# Carrying cassette for 300 mm wafer film frames

## Who needs it
Dicing and die-bonding lines handle 300 mm wafers on tape, held in steel film frames. Operators need an open-fronted cassette for 13 frames, carried by hand between machines. There an elevator steps it and a gripper draws each frame out at the front.

## Fixed by frames and machines
- Frames to SEMI G74: 400 mm round, 380 mm across flats, 350 mm bore, 1.5 mm thick, up to 0.44 kg with wafer.
- 13 slots at 10 ± 0.05 mm; lowest frame 31.5 mm above the stage.
- Side guides 381 to 382.5 mm apart; slots 6.2 to 10 mm deep, at least 5.5 mm clear height.
- Machine bay: 410 mm wide, centred, 400 mm deep, 200 mm high.
- Stage guides need two sloped faces under the cassette, 98 to 103 mm behind its front. Each runs from 113.5 mm off centre at 0.5 mm height to 129 mm at 10 mm.

## Targets
- Empty mass at most 6.5 kg.
- One-hand carrying, at least 50 mm finger room; a 250 N snatch lift bends nothing.
- Accepts frames arriving 0.5 mm low; frames pushed home rest centred.
- Frames can be locked in, with no loose pieces. Carried level, they shift at most 2 mm; tipped front-down, full, none falls out.
- Lock moves with at most 10 N and stays put, open or shut, against 3 N.
- Two full cassettes stack without sliding.
- Top wafer shielded from hands and drips; filled slots visible from behind.
- Survives alcohol wiping and washing in deionised water.
- Wearing pieces replaceable with hand tools.

## Business
- 600 a year.
- Build cost at most US$450; tooling at most US$10,000 in total.

**Design reasoning**

**What thirteen frames ask for**

Thirteen loaded frames weigh 13 × 0.44 = 5.7 kg, or 56 N. With an empty cassette of about 5.6 kg, the operator lifts 11.3 kg, or 111 N. The brief asks for a 250 N snatch; I work at 300 N. The other serious case is a full cassette tipped front-down, when all 56 N lean on the lock.

The frames fix most of the inside. They ride on their side edges, so I need two walls with shelves, held square to each other. I place the walls' inner seat faces 370 mm apart and cut the slot floors 5.7 mm deeper, which puts the floors 381.4 mm apart and leaves a frame 0.7 mm of play per side. The shelves stand 9.7 mm out from the floors and end 181 mm off centre, so they touch only the steel ring, whose bore is at 175 mm.

**Walls at 600 a year**

Moulded plastic walls would be light, but a mould for a 386 × 182 mm wall with thirteen slots would overrun the tooling limit alone. Milling from plate needs no tool, yet about half of a 14.5 mm plate would become chips, 1,200 times a year. I choose a ribbed 6063-T6 extrusion. One die serves both walls, since a length turned end for end is the other hand. Extrusion alone won't hold ±0.05 mm on pitch, so shelves, floors and seat faces are finish-milled in one set-up. Steel walls of this section would weigh 7.5 kg, more than the whole cassette may.

Above a solid lowest ledge the shelves are 2 mm thick, leaving 8 mm clear between them. Their tops drop 0.8 mm over the first 8 mm to lift a low frame. Their front corners are rounded at 4 mm, so the curved rim first touches about 2.3 mm in, where 0.57 mm of that drop is left.

Two cross members below and a bridge above, all 370 mm long, set the spacing. Each member end takes a 3 mm dowel and two M4 screws. The members are milled from 6061-T6 bar and hollowed from below to a 4 mm web with 10 mm ends for the threads. The front one carries the sloped lugs for the stage.

**Coming to rest centred**

A frame could simply stop against the back plate, but its flat rear edge would meet a flat sheet and nothing would centre it. Instead the shelves end at two upright acetal bars, bevelled at 28° to lie along the round rim. Together they form a wide vee. They are sawn from flat bar, and one piece serves both sides because the left one stands on its head. Seated, the frames' centre is 195 mm behind the front and their rear edge is 2 mm clear of the back plate.

**A lock that the load closes**

A rod dropped in front of the frames would hold them, but it's a loose piece. I use a C of 3 mm stainless spring wire that hinges on the right wall. Open, its upright lies along the wall's outside; it swings 309° round the front edge to stand against the rims.

The direction of the push matters. Front-down, the frames also lean on the left wall, and the wire stands where the rim's normal has a forward share of 0.625, so without friction it takes 56 / 0.625 = 90 N. If the arms stopped 4° short of the frames' centre, that push would turn the lock open with about 90 N × 4.2 mm = 0.38 N·m, as much as a detent yielding at 8 N on a 49 mm arm can hold. So I let it pass centre by 4°, and the same push presses it onto its stop. The upright clears the rims by 0.3 mm at dead centre and 0.46 mm when shut.

Taken as a plain beam 159 mm long, the upright sees 2.1 N·m, or 800 MPa; I expect the wire to yield near 1,000 MPa. At 2.5 mm that reckoning gives 1,380 MPa. A 4 mm wire would leave almost no metal round its upper pivot hole, because the wall is only 4.8 mm thick there. Even at 3 mm there is 0.8 mm on each side.

A milled acetal catch under the wall is the lower bearing, both stops and both detents in one piece. A small spring on the wire's lower tip draws the arm up 0.8 mm into a detent at either end. The rubbing under spring load happens below every wafer; the upper tip only turns, and slides 0.8 mm, in its hole. To give the arms room, the right wall is lowered to 162 mm and its foot relieved over the front 92 mm.

**Handles inside a 200 mm bay**

A fixed handle over the cover would reach 169 + 50 + 8 = 227 mm, and beside the walls there is under 10 mm. So the handles fold. A single folding handle would let the cassette swing sideways from its one pivot line. Two, pivoted 120 mm apart and gripped together, make a triangle. Each is an 8 mm 304 rod bent to a U, 90 mm from pivot to grip. Raised, they leave 61 mm above the bridge; folded, they lie 2 mm below the wall tops.

The bridge is a tray milled from 6061-T6. Its thinnest stretch lies between the ends of its inner bars and the screw blocks: 150 N × 47.5 mm = 7.1 N·m on a second moment of 3,400 mm⁴ gives 19 MPa, so strength isn't the issue. The bridge's middle is 19 mm ahead of the frames' centre, so a loaded cassette tends to hang back-low, onto the rear stops.

**Closing top and back**

The cover is 2 mm aluminium sheet under the bridge, its edges in wall grooves that catch it if it's pressed down. Its right front corner is cut away for the lock, outside the wafer's outline. The back plate is 1 mm 304 sheet with folded flanges and lips, and a 46 × 128 mm window across all thirteen levels. Both are laser-cut, so they need no press tools. Clinch nuts give thin sheet its threads. Aluminium is anodised, and the wire and sheet steel passivated, to stand washing.

Screws, dowels, clinch nuts, the handles' slotted spring pins, and the lock's washer and nut are bought. Two turned stainless pins on the wall tops enter sockets in the feet of the cassette above.

**Building it**

Clinch nuts go into the sheets first. The handles are pinned into the bridge and the cover is screwed under it. Stacking pins, dowels and stops follow. Members, bridge and back plate go onto the left wall, then the right wall closes the body, which is squared on a surface plate and tightened. Last, the catch, washer, spring and nut go onto the wire, its upper arm is sprung into its hole, and the catch is screwed on.

**Check against the brief**

- Pitch ±0.05 mm: to be tested with a gauge. Lowest frame at 31.5 mm: met.
- Guides 381.4 mm apart (381 to 382.5), slots 9.7 mm deep (6.2 to 10) and 8 mm clear (at least 5.5): met. The top slot has no shelf above it and is 12.5 mm high at the wall.
- Bay: met. The catch reaches 200.5 mm right of centre, of 205; depth is 388 mm of 400, height 185 mm of 200. Working the lock takes another 16 mm in front of the cassette and 39 mm beyond the bay on the right, so it has to be done outside the bay.
- Stage faces: met in size, 98 to 103 mm behind the front, from 113.5 mm off centre at 0.5 mm height to 129 mm at 10 mm; fit to be tested.
- Empty mass: met by calculation, about 5.6 kg of 6.5 (walls 2.6, members 0.7, bridge and handles 0.9, cover 0.8, back plate 0.5, rest 0.1).
- Snatch lift: met by calculation at 300 N. The bridge sees 19 MPa. Each leaning handle carries 150 × 90 / 70.46 = 192 N, which gives 192 × 90 / 4 / 50 = 86 MPa in the grip and 96 × 10 / 4 / 2.3 = 104 MPa in its pins. These yield at about 275, 205 and 1,000 MPa. Finger room: met, 61 mm high; the 82 mm between the legs is tight for a large glove, so handles and bridge must be widened if a trial with gloves fails.
- Frames 0.5 mm low: met for flat frames at nominal sizes, 0.57 mm; to be tested with warped ones. Centring: to be tested, also with wet frames.
- Locked shift, level: met at nominal sizes only, (0.46 + 0.7 × 0.78) / 0.625 = 1.6 mm, or 1.8 mm with the 0.1 mm play in the lock's pivots. With the 0.7 mm sideways that makes 1.9 mm in all, but the catch can sit 0.2 mm off in its screw holes, which brings the lowest frames to about 2.2 mm, and the wire's bending tolerance adds to that. The catch must be located more closely and the wire's tolerance set, then the shift gauged. No loose pieces: met.
- Tipped front-down: open. I expect the middle frames to come 5 to 6 mm forward as the wire bows, and up to 25 mm with low friction and the worst tolerances. That takes a bow of about 14 mm, twice the plain beam's at 800 MPa, so the wire would yield. The upright must be stiffened or propped before release, then tested full.
- Lock forces: to be tested; I estimate release at 4 to 8 N.
- Stacking: located by pins with 0.4 mm play all round; to be tested full. The right foot doesn't bear over its front 92 mm.
- Shielded top wafer and view from behind: met. The cover is unbroken over the wafer, and the window spans 31 to 159 mm height, the frames 31.5 to 153 mm.
- Washing: to be tested; screw recesses may hold drops. Alcohol wiping: met, as anodised aluminium, stainless steel and acetal resist it.
- Wearing pieces: met. Stops and lock unscrew from outside; handle pins need the cover off.
- Cost: not costed; quotes must still show at most US$450 each, and at most US$10,000 for the extrusion die and any other tooling. The shared extrusion, shared stops and handles, and laser-cut sheets serve it.

design.py (build123d, millimetres) builds the pieces and their assembly, and ends with product, the parts list, where each made piece names the folder of its shop programs. Its other words: bodies: what moves as one, the first standing still; joins: how the copies of a body hold; joints: a tree, each at 0 in the pose drawn; holds_by: the pair that keeps a setting, or hand, or load; flexible: thin and springy; stops: copies that meet at the end of a range; followers: pushed along until they touch; springs: their two ends; order: each copy with the way it comes from, and how far; show: about six seconds of the product at work; comes_out: pulls right out; prop: only held or worked on; carries: the load of its use; yearly: how many are made in a year; spec: the ratings, loads, sizes and flows of such a product; turn: leaves its place by turning.

FILE: design.py
"""Cassette for thirteen 300 mm film frames. The open front lies at y = 0."""
from math import acos, asin, atan2, cos, degrees, radians, sin, sqrt, tan

from build123d import *


# Body
DEPTH, HEIGHT = 386, 182
SPAN = 370  # between the walls' seat faces
SEAT = SPAN / 2

# Wall section, measured outward from its seat face
WALL_T, FOOT_T, FOOT_H = 10.5, 8.5, 15
FLOOR, TIP = 5.7, -4  # slots for SEMI G74 frames: floors 381.4 apart, 1.4 over the flats
SLOTS, PITCH, SHELF_T, FIRST_SHELF = 13, 10, 2, 31.5
SHELVES = [FIRST_SHELF + i * PITCH for i in range(SLOTS)]
LEDGE_Z, RAIL_Z = 18, 169
GROOVE_Z, GROOVE_FLOOR = 164, 7.5  # takes the cover's edge, and catches it if it is pressed down
ENTRY_R, TIP_R, EDGE_R = 4, 0.8, 0.5
LEAD_L, LEAD_TOP, LEAD_UNDER = 8, 0.8, 0.2  # the shelves taper to their front ends
CORNER_R = 3.5  # milled inside corners
NOTCH_Y, NOTCH_Z = 92, 162  # room for the bail's arms

# Holes
M3, M3_CORE, M3_CLEAR, M3_SINK = 3, 2.5, 3.4, 6.72
M4, M4_CORE, M4_CLEAR, M4_BORE = 4, 3.3, 4.5, 8
SCREW_GRIP = 4.5  # wall under the sunk heads
TAP_DEPTH, CORE_EXTRA = 9, 2
CLINCH_HOLE = 4.2  # for M3 clinch nuts
DOWEL_D, DOWEL_L, DOWEL_IN = 3, 10, 6
DOWEL_SEAT, DOWEL_SEAT_DEPTH = 2.98, 7  # tight in the cross members
DOWEL_SLIP, DOWEL_ROOM = 3.02, 5  # free in the walls

# Cross members
MEMBER_Z, MEMBER_H, MEMBER_END, RIB_T = 0.5, 17, 10, 5
HOLLOW_L, HOLLOW_H, HOLLOW_R = SPAN - 2 * MEMBER_END, 13, 9
FRONT_Y, FRONT_W, FRONT_CHAMFER = 127, 58, 1
REAR_Y, REAR_W, REAR_CHAMFER = 296, 72, 3
MARK_D, MARK_Y = 3, 8  # centre hole behind the rear member's front edge
LUG_IN, LUG_TOE, LUG_OUT, LUG_RISE = 77.5, 113.5, 129, 9.5
MEMBER_SCREW_Z, MEMBER_SCREW_EDGE = 7, 14

# Bridge
BRIDGE_Y, BRIDGE_W, BRIDGE_H, TRAY_T, RIM_T = 176, 110, 12, 3, 5
BAR_L, BAR_W, BAR_Y = 275, 20, 30
BLOCK_L, BLOCK_W, BLOCK_Y = 14.5, 17, 28.5
BRIDGE_SCREW_Z, BRIDGE_CHAMFER = BRIDGE_H / 2, 0.5

# Handles
ROD_D, HANDLE_L, HANDLE_W, HANDLE_R, HANDLE_TAIL, HANDLE_CHAMFER = 8, 90, 90, 10, 4.5, 1
PIVOT_X, PIVOT_Z = 60, TRAY_T + ROD_D / 2
HANDLE_HOLE, TAIL_ROOM = 3.5, 9.5
PIN_D, PIN_L, PIN_WALL, PIN_CHAMFER, PIN_SLOT = 3, 24, 0.6, 0.6, 0.36  # ISO 8752
PIN_SUNK, PIN_HOLE = 1, 23
PRY_D, PRY_DEPTH = 8, 9  # from below, at each pin's inner end: a blade levers it out there

# Cover
COVER_W, COVER_L, COVER_T = SPAN + 2 * GROOVE_FLOOR - 1, DEPTH - 2, 2
COVER_NOTCH_W, COVER_NOTCH_L = 4, 34  # clears the back plate's flanges
CUTAWAY_X, CUTAWAY_R, COVER_R = 139, 10, 20
COVER_SCREWS = [(x, y) for x in (-178, 178) for y in (-43.5, 43.5)]  # from above, outside the wafer's outline

# Back plate
SHEET_T, BEND_R = 1, 1
BACK_W, BACK_H = SPAN + 2 * FLOOR, 152
BACK_Y, BACK_Z = DEPTH + 2, 95
LIP_W, LIP_L = 354, 10
FLANGE_H, FLANGE_L = 146, 35  # side flanges behind the stops
RELIEF_W, RELIEF_DEPTH = 4, 6
WINDOW_W, WINDOW_H, WINDOW_R = 46, 128, 5
BACK_SCREW_Y, BACK_SCREW_Z = 360, (BACK_Z - 55, BACK_Z + 55)

# Rear stops
STOP_W, STOP_T, STOP_H, STOP_Y, STOP_Z = 16, 10, 140, 286.5, 92
STOP_SCREW_Z = (STOP_Z - 45, STOP_Z + 45)
BEVEL_L, BEVEL_ANGLE = 6, radians(28)  # lies flat on the frames' rims
BEVEL_W = BEVEL_L * tan(BEVEL_ANGLE)
STOP_SECTION = [(0, 0), (0, STOP_T), (-STOP_W, STOP_T), (-STOP_W, BEVEL_L), (BEVEL_W - STOP_W, 0)]

# Stacking pins
STACK_X, STACK_Y = FOOT_T / 2, DEPTH / 2
STACK_D, STACK_H, STACK_R = 5, 3, 2
STACK_SEAT, STACK_TIGHT, STACK_L, STACK_LEAD = 4, 0.03, 6, 0.4  # the hidden shank is knurled and drawn plain
STACK_SEAT_DEPTH, SOCKET_D, SOCKET_DEPTH = 7, 5.8, 4

# Film frame, SEMI G74
FRAME_D, FRAME_BORE, FRAME_FLATS, FRAME_T = 400, 350, 380, 1.5
VEE_X, STEP_X = 86, -76.2  # the locating notches: the vee's middle, and where the step's flank leaves the rim
STEP_DEPTH, VEE_DEPTH, NOTCH_ANGLE = 21, 19, 30
FRAME_Y = STOP_Y + BEVEL_L - (FRAME_D / 2 - (SEAT + FLOOR - STOP_W) * cos(BEVEL_ANGLE)) / sin(BEVEL_ANGLE)  # against both stops
FRAME_Z = SHELVES[6]

# Lock bail: it swings round the wall's front until its arms point at the frames' centre, so that their push can't turn it
WIRE_D, BAIL_TOP, WIRE_CHAMFER = 3, 169, 0.4
BAIL_ARM = 49
BAIL_R = 2 * WIRE_D  # the tightest bend for spring wire
BAIL_X, BAIL_Y = (FLOOR + WALL_T) / 2, 35
BAIL_OPEN, PAST_CENTRE = 5, 4  # degrees; past centre the frames press the shut bail onto its stop
BAIL_SHUT = degrees(atan2(SEAT + BAIL_X, FRAME_Y - BAIL_Y)) - PAST_CENTRE  # inward from the wall
BAIL_SWING = 360 - BAIL_OPEN - BAIL_SHUT
BAIL_HOLE, BAIL_IN, BAIL_SINK = 3.2, 10, 1.2  # the upper tip hangs clear of its hole's floor
BAIL_LOW, LOWER_TIP, BAIL_THREAD = 10, 30, 7
UPPER_TIP = NOTCH_Z - BAIL_IN

# Catch: the bail's lower bearing. A spring on the lower tip draws the arm up into one of its two detents
CATCH_L, CATCH_W, CATCH_T, CATCH_X, CATCH_Z = 34, 16.5, 10, -1, 19  # its inner side and its top
CATCH_WEB, BEND_BORE, HEAD_BORE = 3, 11, 6
CATCH_SCREWS, CATCH_TAP = [(-4.5, -12.5), (-4.5, 12.5)], 6.5  # from the bail's axis
DETENT_DEPTH, DETENT_R = 0.8, 1.25
DETENTS = [(1, BAIL_OPEN, 22), (-1, BAIL_SHUT, 30)]  # side, the arm's angle, the ramp's: each lets go at 4 to 8 N
TRACK_Z = BAIL_LOW + WIRE_D / 2 - DETENT_DEPTH
SPRING_D, SPRING_WIRE, SPRING_COILS, SPRING_L, SPRING_FREE = 5, 0.7, 3, 6, 7.4  # 14 N as fitted
WASHER_T = 0.5  # ISO 7089
SPRING_Z = CATCH_Z + WASHER_T
NICHE_W, NICHE_DEPTH, NICHE_Z = 9, 6.5, LOWER_TIP + 0.5  # room for spring and nut

# Places (y, z) on both walls
DOWELS = [(y, MEMBER_Z + MEMBER_SCREW_Z) for y in (FRONT_Y, REAR_Y)]
BODY_SCREWS = [(y + s * (w / 2 - MEMBER_SCREW_EDGE), z) for (y, z), w in zip(DOWELS, (FRONT_W, REAR_W)) for s in (-1, 1)]
BODY_SCREWS += [(BRIDGE_Y + s * BLOCK_Y, RAIL_Z + BRIDGE_SCREW_Z) for s in (1, -1)]
STOP_SCREWS = [(STOP_Y + STOP_T / 2, z) for z in STOP_SCREW_Z]
BACK_SCREWS = [(BACK_SCREW_Y, z) for z in BACK_SCREW_Z]

SIDES = (-1, 1)  # left, right
ON_BASE = (Align.CENTER, Align.CENTER, Align.MIN)


def facing(side, x, places):
    """Locations at the places (y, z) of the plane x, looking left (-1) or right (1)."""
    return [Location((x, y, z), (0, side * 90, 0)) for y, z in places]


def tapped_hole(d, core, depth):
    """The room of a blind tapped hole, down from z = 0."""
    with BuildPart(mode=Mode.PRIVATE) as hole:
        for across, deep in ((d, depth), (core, depth + CORE_EXTRA)):
            with BuildSketch():
                Circle(across / 2)
            extrude(amount=-deep)
    return hole.part


def wall_section():
    """The ribbed section of both walls: x outward from the seat face, y up."""
    points = [(0, 0), (FOOT_T, 0), (FOOT_T, FOOT_H), (WALL_T, FOOT_H), (WALL_T, HEIGHT), (0, HEIGHT),
              (0, RAIL_Z), (GROOVE_FLOOR, RAIL_Z), (GROOVE_FLOOR, GROOVE_Z), (FLOOR, GROOVE_Z)]
    for z in reversed(SHELVES[1:]):
        points += [(FLOOR, z), (TIP, z), (TIP, z - SHELF_T), (FLOOR, z - SHELF_T)]
    points += [(FLOOR, FIRST_SHELF), (TIP, FIRST_SHELF), (TIP, LEDGE_Z), (0, LEDGE_Z)]
    with BuildSketch(mode=Mode.PRIVATE) as section:
        Polygon(*points, align=None)
        fillet(section.vertices().group_by(Axis.X)[0], TIP_R)
        fillet(section.vertices().group_by(Axis.Y)[-1], EDGE_R)
    return section.sketch


def plain_wall():
    """What both walls share, as the right one; origin at the front foot of the seat face."""
    section = wall_section()
    with BuildPart() as wall:
        with BuildSketch(Plane.XZ):
            add(section)
        extrude(amount=-DEPTH)
        # Tapered and rounded shelf ends lead the frame in
        with BuildSketch(Plane.YZ.offset(FLOOR)):
            with Locations([(0, z) for z in SHELVES]):
                Polygon((0, 0), (0, -LEAD_TOP), (LEAD_L, 0), align=None)
            with Locations([(0, z - SHELF_T) for z in SHELVES[1:]]):
                Polygon((0, 0), (LEAD_L, 0), (0, LEAD_UNDER), align=None)
        extrude(amount=TIP - FLOOR, mode=Mode.SUBTRACT)
        with BuildSketch():
            with Locations((TIP, 0)):
                Rectangle(ENTRY_R, ENTRY_R, align=Align.MIN)
            with Locations((TIP + ENTRY_R, ENTRY_R)):
                Circle(ENTRY_R, mode=Mode.SUBTRACT)
        extrude(amount=GROOVE_Z, mode=Mode.SUBTRACT)
        # The shelves end at the rear stop
        with BuildSketch(Plane.YZ.offset(FLOOR)) as pocket:
            with Locations((STOP_Y, LEDGE_Z)):
                Rectangle(DEPTH - STOP_Y, GROOVE_Z - LEDGE_Z, align=Align.MIN)
            fillet(pocket.vertices().sort_by_distance((0, 0))[0], CORNER_R)
        extrude(amount=TIP - FLOOR, mode=Mode.SUBTRACT)
        with Locations(facing(1, WALL_T, BODY_SCREWS)):
            CounterBoreHole(M4_CLEAR / 2, M4_BORE / 2, WALL_T - SCREW_GRIP)
        with Locations(facing(1, WALL_T, STOP_SCREWS + BACK_SCREWS)):
            CounterSinkHole(M3_CLEAR / 2, M3_SINK / 2, counter_sink_angle=90)
        with Locations(facing(-1, 0, DOWELS)):
            Hole(DOWEL_SLIP / 2, DOWEL_ROOM)
        with Locations((STACK_X, STACK_Y, HEIGHT)):
            Hole(STACK_SEAT / 2, STACK_SEAT_DEPTH)
        with Locations(Location((STACK_X, STACK_Y, 0), (180, 0, 0))):
            Hole(SOCKET_D / 2, SOCKET_DEPTH)
    return wall.part


def make_left_wall():
    return mirror(plain_wall(), Plane.YZ)


def make_right_wall():
    plain, catch_hole = plain_wall(), tapped_hole(M3, M3_CORE, CATCH_TAP)
    with BuildPart() as wall:
        add(plain)
        with BuildSketch(Plane.YZ):
            with Locations((0, HEIGHT)):
                RectangleRounded(2 * NOTCH_Y, 2 * (HEIGHT - NOTCH_Z), CORNER_R)
            RectangleRounded(2 * NOTCH_Y, 2 * FOOT_H, CORNER_R)
        extrude(amount=WALL_T, mode=Mode.SUBTRACT)
        with BuildSketch(Plane.YZ.offset(WALL_T)):
            with Locations((BAIL_Y, FOOT_H)):
                RectangleRounded(CATCH_L + 2 * CORNER_R, 2 * (CATCH_Z - FOOT_H), CORNER_R)
        extrude(amount=CATCH_X - WALL_T, mode=Mode.SUBTRACT)
        with BuildSketch(Plane.YZ.offset(WALL_T)):
            with Locations((BAIL_Y, FOOT_H)):
                RectangleRounded(NICHE_W, 2 * (NICHE_Z - FOOT_H), CORNER_R)
        extrude(amount=-NICHE_DEPTH, mode=Mode.SUBTRACT)
        with Locations([Location((BAIL_X + x, BAIL_Y + y, CATCH_Z), (180, 0, 0)) for x, y in CATCH_SCREWS]):
            add(catch_hole, mode=Mode.SUBTRACT)
        with Locations((BAIL_X, BAIL_Y, NOTCH_Z)):
            Hole(BAIL_HOLE / 2, BAIL_IN + BAIL_SINK)
    return wall.part


def make_bridge():
    end_hole = tapped_hole(M4, M4_CORE, TAP_DEPTH)
    with BuildPart() as bridge:
        Box(SPAN, BRIDGE_W, TRAY_T, align=ON_BASE)
        with BuildSketch():
            with GridLocations(0, BRIDGE_W - RIM_T, 1, 2):
                Rectangle(SPAN, RIM_T)
            with GridLocations(0, 2 * BAR_Y, 1, 2):
                Rectangle(BAR_L, BAR_W)
            with GridLocations(SPAN - BLOCK_L, 2 * BLOCK_Y, 2, 2):
                Rectangle(BLOCK_L, BLOCK_W)
        extrude(amount=BRIDGE_H)
        chamfer(bridge.edges().group_by(Axis.Z)[-1], BRIDGE_CHAMFER)
        # The handles' tails dip into the floor as they turn
        with GridLocations(2 * PIVOT_X, HANDLE_W, 2, 2):
            Hole(TAIL_ROOM / 2)
        with Locations(Rotation(180, 0, 0)), GridLocations(2 * PIVOT_X, 2 * BAR_Y, 2, 2):
            Hole(PRY_D / 2, PRY_DEPTH)
        with Locations(pin_places(0)):
            Hole(PIN_D / 2, PIN_HOLE)
        for side in SIDES:
            with Locations(facing(side, side * SEAT, [(s * BLOCK_Y, BRIDGE_SCREW_Z) for s in SIDES])):
                add(end_hole, mode=Mode.SUBTRACT)
        with Locations(COVER_SCREWS):
            Hole(M3_CLEAR / 2)
    return bridge.part


def pin_places(sunk):
    """The mouths of the handle pins' holes in the bridge, looking outward."""
    return [Location((side * PIVOT_X, s * (BRIDGE_W / 2 - sunk), PIVOT_Z), (-s * 90, 0, 0)) for side in SIDES for s in SIDES]


def plain_member(width):
    """A bar with two screws and a dowel in each end."""
    end_hole = tapped_hole(M4, M4_CORE, MEMBER_END)
    with BuildPart() as member:
        Box(SPAN, width, MEMBER_H, align=ON_BASE)
        for side in SIDES:
            with Locations(facing(side, side * SEAT, [(s * (width / 2 - MEMBER_SCREW_EDGE), MEMBER_SCREW_Z) for s in SIDES])):
                add(end_hole, mode=Mode.SUBTRACT)
            with Locations(facing(side, side * SEAT, [(0, MEMBER_SCREW_Z)])):
                Hole(DOWEL_SEAT / 2, DOWEL_SEAT_DEPTH)
    return member.part


def make_front_member():
    plain = plain_member(FRONT_W)
    with BuildPart() as member:
        add(plain)
        Box(HOLLOW_L, FRONT_W, HOLLOW_H, align=ON_BASE, mode=Mode.SUBTRACT)
        # Lugs that centre the cassette on the stage
        with BuildSketch(Plane.XZ.offset(FRONT_W / 2)):
            Polygon((LUG_IN, 0), (LUG_TOE, 0), (LUG_OUT, LUG_RISE), (LUG_OUT, HOLLOW_H), (LUG_IN, HOLLOW_H), align=None)
            mirror(about=Plane.YZ)
        extrude(amount=-RIB_T)
        chamfer(member.edges().group_by(Axis.Z)[-1].sort_by(Axis.Y)[0], FRONT_CHAMFER)
    return member.part


def make_rear_member():
    plain = plain_member(REAR_W)
    with BuildPart() as member:
        add(plain)
        # Hollow behind its front rib
        with BuildSketch():
            with Locations((0, RIB_T - REAR_W / 2)):
                RectangleRounded(HOLLOW_L, 2 * REAR_W, HOLLOW_R, align=(Align.CENTER, Align.MIN))
        extrude(amount=HOLLOW_H, mode=Mode.SUBTRACT)
        chamfer(member.edges().group_by(Axis.Z)[-1].sort_by(Axis.Y)[0], REAR_CHAMFER)
        with Locations((0, MARK_Y - REAR_W / 2)):
            Hole(MARK_D / 2)
    return member.part


def make_handle():
    """The right handle, folded; origin on its pins' axis."""
    half = HANDLE_W / 2
    with BuildPart() as handle:
        with BuildLine():
            FilletPolyline((-HANDLE_TAIL, -half), (HANDLE_L, -half), (HANDLE_L, half), (-HANDLE_TAIL, half), radius=HANDLE_R)
        with BuildSketch(Plane((-HANDLE_TAIL, -half, 0), z_dir=(1, 0, 0))):
            Circle(ROD_D / 2)
        sweep()
        chamfer(handle.edges().group_by(Axis.X)[0], HANDLE_CHAMFER)
        with Locations(Plane.XZ):
            Hole(HANDLE_HOLE / 2)
    return handle.part


def make_cover():
    half = COVER_W / 2
    with BuildPart() as cover:
        with BuildSketch() as flat:
            Polygon((-half, 0), (CUTAWAY_X, 0), (CUTAWAY_X, NOTCH_Y), (half, NOTCH_Y), (half, COVER_L), (-half, COVER_L), align=None)
            fillet(flat.vertices().sort_by_distance((CUTAWAY_X, 0))[0], COVER_R)
            fillet(flat.vertices().sort_by_distance((CUTAWAY_X, NOTCH_Y))[0], CUTAWAY_R)
            with Locations((0, BRIDGE_Y)), Locations(COVER_SCREWS):
                Circle(CLINCH_HOLE / 2, mode=Mode.SUBTRACT)
            with Locations((-half, COVER_L), (half, COVER_L)):
                Rectangle(2 * COVER_NOTCH_W, 2 * COVER_NOTCH_L, mode=Mode.SUBTRACT)
        extrude(amount=COVER_T)
    return cover.part


def channel(width, leg):
    """Section of a sheet bent to a U, outside sizes; its back lies on y = 0."""
    with BuildSketch(mode=Mode.PRIVATE) as section:
        for inset, mode in ((0, Mode.ADD), (SHEET_T, Mode.SUBTRACT)):
            x = width / 2 - inset
            with BuildLine():
                u = FilletPolyline((-x, leg), (-x, inset), (x, inset), (x, leg), radius=BEND_R + SHEET_T - inset)
                Line(u @ 1, u @ 0)
            make_face(mode=mode)
    return section.sketch


def make_back_plate():
    """Lies on its back; origin in the middle of that face."""
    across, upright = channel(BACK_W, FLANGE_L), channel(BACK_H, LIP_L)
    with BuildPart() as plate:
        with BuildSketch(Plane.XZ):
            add(across)
        extrude(amount=FLANGE_H / 2, both=True)
        with BuildSketch(Plane.YZ):
            add(upright)
        extrude(amount=LIP_W / 2, both=True)
        with BuildSketch():
            RectangleRounded(WINDOW_W, WINDOW_H, WINDOW_R)
            with GridLocations(LIP_W + RELIEF_W, BACK_H, 2, 2):
                SlotOverall(2 * RELIEF_DEPTH, RELIEF_W, rotation=90)
        extrude(amount=SHEET_T, mode=Mode.SUBTRACT)
        with Locations(facing(1, 0, [(z - BACK_Z, BACK_Y - y) for y, z in BACK_SCREWS])):
            Hole(CLINCH_HOLE / 2)
    return plate.part


def make_rear_stop():
    """The right stop, origin halfway up its front edge at the wall; the left one stands on its head."""
    hole = tapped_hole(M3, M3_CORE, TAP_DEPTH)
    with BuildPart() as stop:
        with BuildSketch():
            Polygon(*STOP_SECTION, align=None)
        extrude(amount=STOP_H / 2, both=True)
        with Locations(facing(1, 0, [(STOP_T / 2, z - STOP_Z) for z in STOP_SCREW_Z])):
            add(hole, mode=Mode.SUBTRACT)
    return stop.part


def make_lock_bail():
    """Turns about z; the lower tip is threaded M3."""
    with BuildPart() as bail:
        with BuildLine(Plane.YZ):
            FilletPolyline((0, UPPER_TIP), (0, BAIL_TOP), (BAIL_ARM, BAIL_TOP),
                           (BAIL_ARM, BAIL_LOW), (0, BAIL_LOW), (0, LOWER_TIP), radius=BAIL_R)
        with BuildSketch(Plane.XY.offset(UPPER_TIP)):
            Circle(WIRE_D / 2)
        sweep()
        chamfer(bail.faces().filter_by(GeomType.PLANE).edges(), WIRE_CHAMFER)
    return bail.part


def make_catch():
    """Origin where the bail's axis meets its top."""
    r = WIRE_D / 2
    with BuildPart() as catch:
        with Locations((CATCH_X - BAIL_X, 0)):
            Box(CATCH_W, CATCH_L, CATCH_T, align=(Align.MIN, Align.CENTER, Align.MAX))
        # The arm's track; the wedge that is left stops it at both ends
        with BuildSketch(Plane.XY.offset(TRACK_Z - CATCH_Z)):
            for side, angle, _ in DETENTS:
                with Locations(Rotation(0, 0, -side * angle)), Locations((side * (CATCH_L - r), 0)):
                    Rectangle(2 * CATCH_L, 2 * CATCH_L)
        extrude(amount=-CATCH_T, mode=Mode.SUBTRACT)
        for side, angle, ramp in DETENTS:
            foot = r / sin(radians(ramp))
            with BuildSketch(Location((0, 0, BAIL_LOW - CATCH_Z), (0, 0, -side * angle)) * Plane.XZ.location) as groove:
                Polygon(*[(-side * r, 0), (side * foot, 0), (-side * r, (foot + r) * tan(radians(ramp)))][::side], align=None)
                fillet(groove.vertices().sort_by(Axis.Y)[-1], DETENT_R)
            extrude(amount=-CATCH_L, mode=Mode.SUBTRACT)
        for places, hole, bore in (([(0, 0)], BAIL_HOLE, BEND_BORE), (CATCH_SCREWS, M3_CLEAR, HEAD_BORE)):
            with Locations([Location((x, y, -CATCH_T), (180, 0, 0)) for x, y in places]):
                CounterBoreHole(hole / 2, bore / 2, CATCH_T - CATCH_WEB)
    return catch.part


def ring(outside, bore, height):
    with BuildPart(mode=Mode.PRIVATE) as part:
        Cylinder(outside / 2, height, align=ON_BASE)
        Hole(bore / 2)
    return part.part


def make_bail_spring():
    return ring(SPRING_D, SPRING_D - 2 * SPRING_WIRE, SPRING_L)


def make_stacking_pin():
    with BuildPart() as pin:
        Cylinder(STACK_D / 2, STACK_H, align=ON_BASE)
        fillet(pin.edges().sort_by(Axis.Z)[-1], STACK_R)
        with BuildSketch():
            Circle((STACK_SEAT + STACK_TIGHT) / 2)
        extrude(amount=-STACK_L)
        chamfer(pin.edges().sort_by(Axis.Z)[0], STACK_LEAD)
    return pin.part


def make_film_frame():
    front, flare = -FRAME_FLATS / 2, tan(radians(NOTCH_ANGLE))
    rim = -front - sqrt((FRAME_D / 2) ** 2 - STEP_X ** 2)  # behind the front flat, at the step
    with BuildPart() as frame:
        with BuildSketch():
            Circle(FRAME_D / 2)
            Rectangle(FRAME_FLATS, FRAME_FLATS, mode=Mode.INTERSECT)
            Circle(FRAME_BORE / 2, mode=Mode.SUBTRACT)
            with Locations((VEE_X, front)):
                Polygon((-VEE_DEPTH * flare, 0), (VEE_DEPTH * flare, 0), (0, VEE_DEPTH), align=None, mode=Mode.SUBTRACT)
            with Locations((STEP_X, front)):
                Polygon((front, 0), (rim * flare, 0), ((rim - STEP_DEPTH) * flare, STEP_DEPTH), (front, STEP_DEPTH), align=None, mode=Mode.SUBTRACT)
        extrude(amount=FRAME_T)
    return frame.part


def make_handle_pin():
    with BuildPart() as pin:
        with Locations((0, 0, -PIN_L / 2)):
            Cylinder(PIN_D / 2, PIN_L)
            chamfer(pin.edges().filter_by(GeomType.CIRCLE), PIN_CHAMFER, PIN_WALL / 2)
            Cylinder(PIN_D / 2 - PIN_WALL, PIN_L, mode=Mode.SUBTRACT)
        with Locations((0, -PIN_D / 2, -PIN_L / 2)):
            Box(PIN_SLOT, PIN_D, PIN_L, mode=Mode.SUBTRACT)
    return pin.part


def make_dowel():
    with BuildPart() as dowel:
        Cylinder(DOWEL_D / 2, DOWEL_L, align=ON_BASE)
        chamfer(dowel.edges().filter_by(GeomType.CIRCLE), DOWEL_D / 10)
    return dowel.part


def socket_screw(d, length, head, key):
    """head: its outline (r, z) from the shank to the top."""
    top = head[-1][1]
    with BuildPart() as screw:
        with BuildSketch(Plane.XZ):
            Polygon((0, -length), (d / 2, -length), *head, (0, top), align=None)
        revolve(axis=Axis.Z)
        with BuildSketch(Plane.XY.offset(top)):
            RegularPolygon(key / 2, 6, major_radius=False)
        extrude(amount=-key / 2, mode=Mode.SUBTRACT)
    return screw.part


def make_body_screw():
    return socket_screw(M4, 12, [(2, 0), (3.5, 0), (3.5, 4)], 3)


def sunk_screw(length):
    return socket_screw(M3, length, [(1.5, -1.86), (3.36, 0)], 2)


def make_stop_screw():
    return sunk_screw(12)


def make_sheet_screw():
    return sunk_screw(8)


def button_screw(length):
    return socket_screw(M3, length, [(1.5, 0), (2.85, 0), (2.6, 0.7), (1.3, 1.65)], 2)


def make_cover_screw():
    return button_screw(8)


def make_catch_screw():
    return button_screw(8)


def make_bail_washer():
    return ring(7, 3.2, WASHER_T)


def make_bail_nut():
    with BuildPart() as nut:
        with BuildSketch():
            RegularPolygon(5.5 / 2, 6, major_radius=False)
        extrude(amount=2.4)
        Cylinder(2.6, 4, align=ON_BASE)
        chamfer(nut.edges().sort_by(Axis.Z)[-1], 0.4)
        Hole(M3 / 2)
    return nut.part


def make_clinch_nut():
    with BuildPart() as nut:
        Cylinder(6.3 / 2, 1.5, align=ON_BASE)
        with BuildSketch():
            Circle(CLINCH_HOLE / 2)
        extrude(amount=-0.9)
        Hole(M3 / 2)
    return nut.part


if __name__ == "__main__":
    handle, stop, stacking_pin, handle_pin, dowel = make_handle(), make_rear_stop(), make_stacking_pin(), make_handle_pin(), make_dowel()
    body_screw, stop_screw, cover_screw, sheet_screw = make_body_screw(), make_stop_screw(), make_cover_screw(), make_sheet_screw()
    catch_screw, clinch_nut = make_catch_screw(), make_clinch_nut()
    on_bridge, on_pivot = Location((0, BRIDGE_Y, RAIL_Z)), Location((SEAT + BAIL_X, BAIL_Y, 0))
    assembly = Compound(children=[
        Location((-SEAT, 0, 0)) * make_left_wall(),  # Left wall-1
        Location((SEAT, 0, 0)) * make_right_wall(),  # Right wall-1
        Location((0, FRONT_Y, MEMBER_Z)) * make_front_member(),  # Front member-1
        Location((0, REAR_Y, MEMBER_Z)) * make_rear_member(),  # Rear member-1
        on_bridge * make_bridge(),  # Bridge-1
        *[on_bridge * Location((s * PIVOT_X, 0, PIVOT_Z), (0, 0, 90 - s * 90)) * handle for s in SIDES],  # Handle
        *[on_bridge * place * handle_pin for place in pin_places(PIN_SUNK)],  # Handle pin
        Location((0, 0, RAIL_Z - COVER_T)) * make_cover(),  # Cover-1
        Location((0, BACK_Y, BACK_Z), (90, 0, 0)) * make_back_plate(),  # Back plate-1
        *[Location((s * (SEAT + FLOOR), STOP_Y, STOP_Z), (0, 90 - s * 90, 0)) * stop for s in SIDES],  # Rear stop
        on_pivot * Rotation(0, 0, -BAIL_OPEN) * make_lock_bail(),  # Lock bail-1
        on_pivot * Location((0, 0, CATCH_Z)) * make_catch(),  # Catch-1
        on_pivot * Location((0, 0, CATCH_Z)) * make_bail_washer(),  # Bail washer-1
        on_pivot * Location((0, 0, SPRING_Z)) * make_bail_spring(),  # Bail spring-1
        on_pivot * Location((0, 0, SPRING_Z + SPRING_L)) * make_bail_nut(),  # Bail nut-1
        *[on_pivot * Location((x, y, CATCH_Z - CATCH_WEB), (180, 0, 0)) * catch_screw for x, y in CATCH_SCREWS],  # Catch screw
        *[Location((s * (SEAT + STACK_X), STACK_Y, HEIGHT)) * stacking_pin for s in SIDES],  # Stacking pin
        *[place * dowel for s in SIDES for place in facing(s, s * (SEAT - DOWEL_IN), DOWELS)],  # Dowel
        *[place * body_screw for s in SIDES for place in facing(s, s * (SEAT + SCREW_GRIP), BODY_SCREWS)],  # Body screw
        *[place * stop_screw for s in SIDES for place in facing(s, s * (SEAT + WALL_T), STOP_SCREWS)],  # Stop screw
        *[on_bridge * Location((x, y, TRAY_T)) * cover_screw for x, y in COVER_SCREWS],  # Cover screw
        *[on_bridge * Location((x, y, -COVER_T), (180, 0, 0)) * clinch_nut for x, y in COVER_SCREWS],  # Clinch nut
        *[place * sheet_screw for s in SIDES for place in facing(s, s * (SEAT + WALL_T), BACK_SCREWS)],  # Sheet screw
        *[place * clinch_nut for s in SIDES for place in facing(-s, s * (BACK_W / 2 - SHEET_T), BACK_SCREWS)],  # Clinch nut
        Location((0, FRAME_Y, FRAME_Z)) * make_film_frame(),  # Film frame-1
    ])


def copies(name, first, last):
    return [f"{name}-{i}" for i in range(first, last + 1)]


def put(names, way, travel):
    return {"put": names, "from": way, "travel": travel}


LEFT, RIGHT, FRONT, BACK, BELOW, ABOVE = [-1, 0, 0], [1, 0, 0], [0, -1, 0], [0, 1, 0], [0, 0, -1], [0, 0, 1]
CARRY = 180 - degrees(acos((PIVOT_X - ROD_D / 2) / HANDLE_L))  # the grips meet over the middle
HANDLE_SWING = 180 - degrees(asin((BRIDGE_H - TRAY_T) / HANDLE_L))  # one alone tips over onto the bars
ARM = [sin(radians(BAIL_OPEN)), cos(radians(BAIL_OPEN)), 0]
ANODISED = "#aaa58c anodised aluminium"

product = {
    "name": "Wafer frame cassette, 300 mm, 13 slots",
    "yearly": 600,
    "pieces": {
        "Left wall": {"folder": "left_wall", "material": "aluminium 6063-T6", "finish": ANODISED},
        "Right wall": {"folder": "right_wall", "material": "aluminium 6063-T6", "finish": ANODISED},
        "Front member": {"folder": "front_member", "material": "aluminium 6061-T6", "finish": ANODISED},
        "Rear member": {"folder": "rear_member", "material": "aluminium 6061-T6", "finish": ANODISED},
        "Bridge": {"folder": "bridge", "material": "aluminium 6061-T6", "finish": ANODISED},
        "Handle": {"folder": "handle", "material": "stainless steel 304", "finish": "polished stainless steel"},
        "Cover": {"folder": "cover", "material": "aluminium 6061-T6", "finish": "#858680 anodised aluminium"},
        "Back plate": {"folder": "back_plate", "material": "stainless steel 304", "finish": "stainless steel"},
        "Rear stop": {"folder": "rear_stop", "material": "acetal (POM)", "finish": "grey plastic"},
        "Lock bail": {"folder": "lock_bail", "material": "stainless spring steel 301", "finish": "stainless steel", "flexible": True},
        "Catch": {"folder": "catch", "material": "acetal (POM)", "finish": "white plastic"},
        "Bail spring": {"folder": "bail_spring", "material": "stainless spring steel 301", "finish": "stainless steel"},
        "Stacking pin": {"folder": "stacking_pin", "material": "stainless steel 303", "finish": "stainless steel"},
        "Film frame": {"bought": "film frame SEMI G74, 300 mm", "material": "stainless steel 420", "finish": "polished stainless steel",
                       "grams": 305, "prop": True},
        "Handle pin": {"bought": "slotted spring pin ISO 8752 3 x 24, stainless", "material": "stainless spring steel 301",
                       "finish": "stainless steel", "grams": 0.8, "flexible": True},
        "Dowel": {"bought": "ISO2338 3x10", "material": "stainless steel 303", "finish": "stainless steel"},
        "Body screw": {"bought": "ISO4762 M4x12", "material": "stainless steel 304", "finish": "stainless steel"},
        "Stop screw": {"bought": "ISO10642 M3x12", "material": "stainless steel 304", "finish": "stainless steel"},
        "Cover screw": {"bought": "ISO7380 M3x8", "material": "stainless steel 304", "finish": "stainless steel"},
        "Sheet screw": {"bought": "ISO10642 M3x8", "material": "stainless steel 304", "finish": "stainless steel"},
        "Catch screw": {"bought": "ISO7380 M3x8", "material": "stainless steel 304", "finish": "stainless steel"},
        "Bail washer": {"bought": "ISO7089 M3", "material": "stainless steel 304", "finish": "stainless steel"},
        "Bail nut": {"bought": "ISO10511 M3", "material": "stainless steel 304", "finish": "stainless steel"},
        "Clinch nut": {"bought": "CLINCH M3", "material": "stainless steel 17-4PH", "finish": "stainless steel"},  # the hardened kind, for 304 sheet
    },
    "bodies": {"cassette": [], "left handle": ["Handle-1"], "right handle": ["Handle-2"],
               "bail": ["Lock bail-1", "Bail nut-1"], "frame": ["Film frame-1"]},
    "joins": [
        ["Stacking pin-1", "Left wall-1", "press"],
        ["Stacking pin-2", "Right wall-1", "press"],
        *[[pin, "Bridge-1", "press"] for pin in copies("Handle pin", 1, 4)],
        *[[pin, member, "press"] for pin, member in zip(copies("Dowel", 1, 4), ["Front member-1", "Rear member-1"] * 2)],
        *[[nut, sheet, "press"] for nut, sheet in zip(copies("Clinch nut", 1, 8), ["Cover-1"] * 4 + ["Back plate-1"] * 4)],
    ],
    "joints": [
        *[{"name": name, "type": "hinge", "on": "cassette", "moves": name, "at": [s * PIVOT_X, BRIDGE_Y, RAIL_Z + PIVOT_Z],
           "axis": [0, -s, 0], "range": [0, HANDLE_SWING], "holds_by": "hand"} for s, name in zip(SIDES, ("left handle", "right handle"))],
        {"name": "lock", "type": "turn-slide", "on": "cassette", "moves": "bail", "at": [SEAT + BAIL_X, BAIL_Y, NOTCH_Z], "axis": BELOW,
         "range": {"turn": [0, BAIL_SWING], "slide": [0, BAIL_SINK]}, "holds_by": ["Lock bail-1", "Catch-1"]},
        {"name": "draw", "type": "slide", "on": "cassette", "moves": "frame", "at": [0, FRAME_Y, FRAME_Z], "axis": FRONT,
         "range": [0, DEPTH], "comes_out": True},  # lies loose in its slot; the shut bail leaves it 1.6, side play included
    ],
    "followers": [{"joint": "lock.slide", "between": ["Lock bail-1", "Catch-1"], "toward": -1}],
    "springs": [{"copy": "Bail spring-1", "from": ["cassette", [SEAT + BAIL_X, BAIL_Y, SPRING_Z]],
                 "to": ["bail", [SEAT + BAIL_X, BAIL_Y, SPRING_Z + SPRING_L]]}],
    "stops": [
        *[{"joint": name, "at": angle, "between": [copy, "Bridge-1"]}
          for name, copy in (("left handle", "Handle-1"), ("right handle", "Handle-2")) for angle in (0, HANDLE_SWING)],
        *[{"joint": "lock.turn", "at": angle, "between": ["Lock bail-1", "Catch-1"]} for angle in (0, BAIL_SWING)],
        {"joint": "draw", "at": 0, "between": ["Film frame-1", "Rear stop-1"]},
    ],
    "order": [
        {"group": "cover", "steps": [{"put": ["Cover-1"]}, put(copies("Clinch nut", 1, 4), BELOW, 5)]},
        {"group": "back", "steps": [{"put": ["Back plate-1"]}, put(copies("Clinch nut", 5, 6), RIGHT, 5), put(copies("Clinch nut", 7, 8), LEFT, 5)]},
        {"group": "lock", "steps": [
            {"put": ["Lock bail-1"]}, *[put([copy], ABOVE, 25) for copy in ("Catch-1", "Bail washer-1", "Bail spring-1", "Bail nut-1")]]},
        {"group": "top", "steps": [
            {"put": ["Bridge-1"]}, put(copies("Handle", 1, 2), ABOVE, 20),
            put(["Handle pin-1", "Handle pin-3"], FRONT, 30), put(["Handle pin-2", "Handle pin-4"], BACK, 30),
            put(["@cover"], BELOW, 10), put(copies("Cover screw", 1, 4), ABOVE, 20)]},
        {"group": "front", "steps": [{"put": ["Front member-1"]}, put(["Dowel-1"], LEFT, 10), put(["Dowel-3"], RIGHT, 10)]},
        {"group": "rear", "steps": [{"put": ["Rear member-1"]}, put(["Dowel-2"], LEFT, 10), put(["Dowel-4"], RIGHT, 10)]},
        {"group": "right", "steps": [
            {"put": ["Right wall-1"]}, put(["Stacking pin-2"], ABOVE, 10),
            put(["Rear stop-2"], LEFT, 20), put(copies("Stop screw", 3, 4), RIGHT, 15)]},
        {"put": ["Left wall-1"]}, put(["Stacking pin-1"], ABOVE, 10),
        put(["Rear stop-1"], RIGHT, 20), put(copies("Stop screw", 1, 2), LEFT, 15),
        put(["@front"], RIGHT, 20), put(["@rear"], RIGHT, 20), put(["@top"], RIGHT, 20), put(copies("Body screw", 1, 6), LEFT, 20),
        put(["@back"], BACK, 40), put(copies("Sheet screw", 1, 2), LEFT, 10),
        put(["@right"], RIGHT, 30), put(copies("Body screw", 7, 12), RIGHT, 20), put(copies("Sheet screw", 3, 4), RIGHT, 10),
        put(["@lock"], RIGHT, 20),  # its upper arm is sprung up with 17 N, and the tip let down into its hole
        put(copies("Catch screw", 1, 2), BELOW, 15),
        put(["Film frame-1"], FRONT, DEPTH),
    ],
    "show": [
        {"move": {"draw": 220}, "seconds": 1.2}, {"move": {"draw": 0}, "seconds": 1.2},
        {"move": {"lock.turn": BAIL_SWING}, "seconds": 1.5},
        {"move": {"left handle": CARRY, "right handle": CARRY}, "seconds": 1.2},
        {"move": {"left handle": 0, "right handle": 0, "lock.turn": 0}, "seconds": 1.4},
    ],
    "carries": [{"on": ["Left wall-1", "Right wall-1"], "newtons": 180}],  # its frames, and a full cassette stacked on top
    "spec": {
        "size": [SPAN + WALL_T + CATCH_X + CATCH_W, BACK_Y, HEIGHT + STACK_H],
        "wafer": 300,
        "range_c": [15, 40],
        "mates": [*[[wall, "frame slots 300", [0, FRAME_Y, FIRST_SHELF], ABOVE] for wall in ("Left wall-1", "Right wall-1")],
                  ["Film frame-1", "film frame 300"]],
        "loads": [{"on": "Bridge-1", "newtons": 300, "way": ABOVE},  # it enters by the raised handles and their four pins
                  {"on": "Lock bail-1", "newtons": 90, "way": [-v for v in ARM],  # thirteen frames, front down, push along its arms
                   "at": [SEAT + BAIL_X + BAIL_ARM * ARM[0], BAIL_Y + BAIL_ARM * ARM[1], FRAME_Z]}],
    },
}
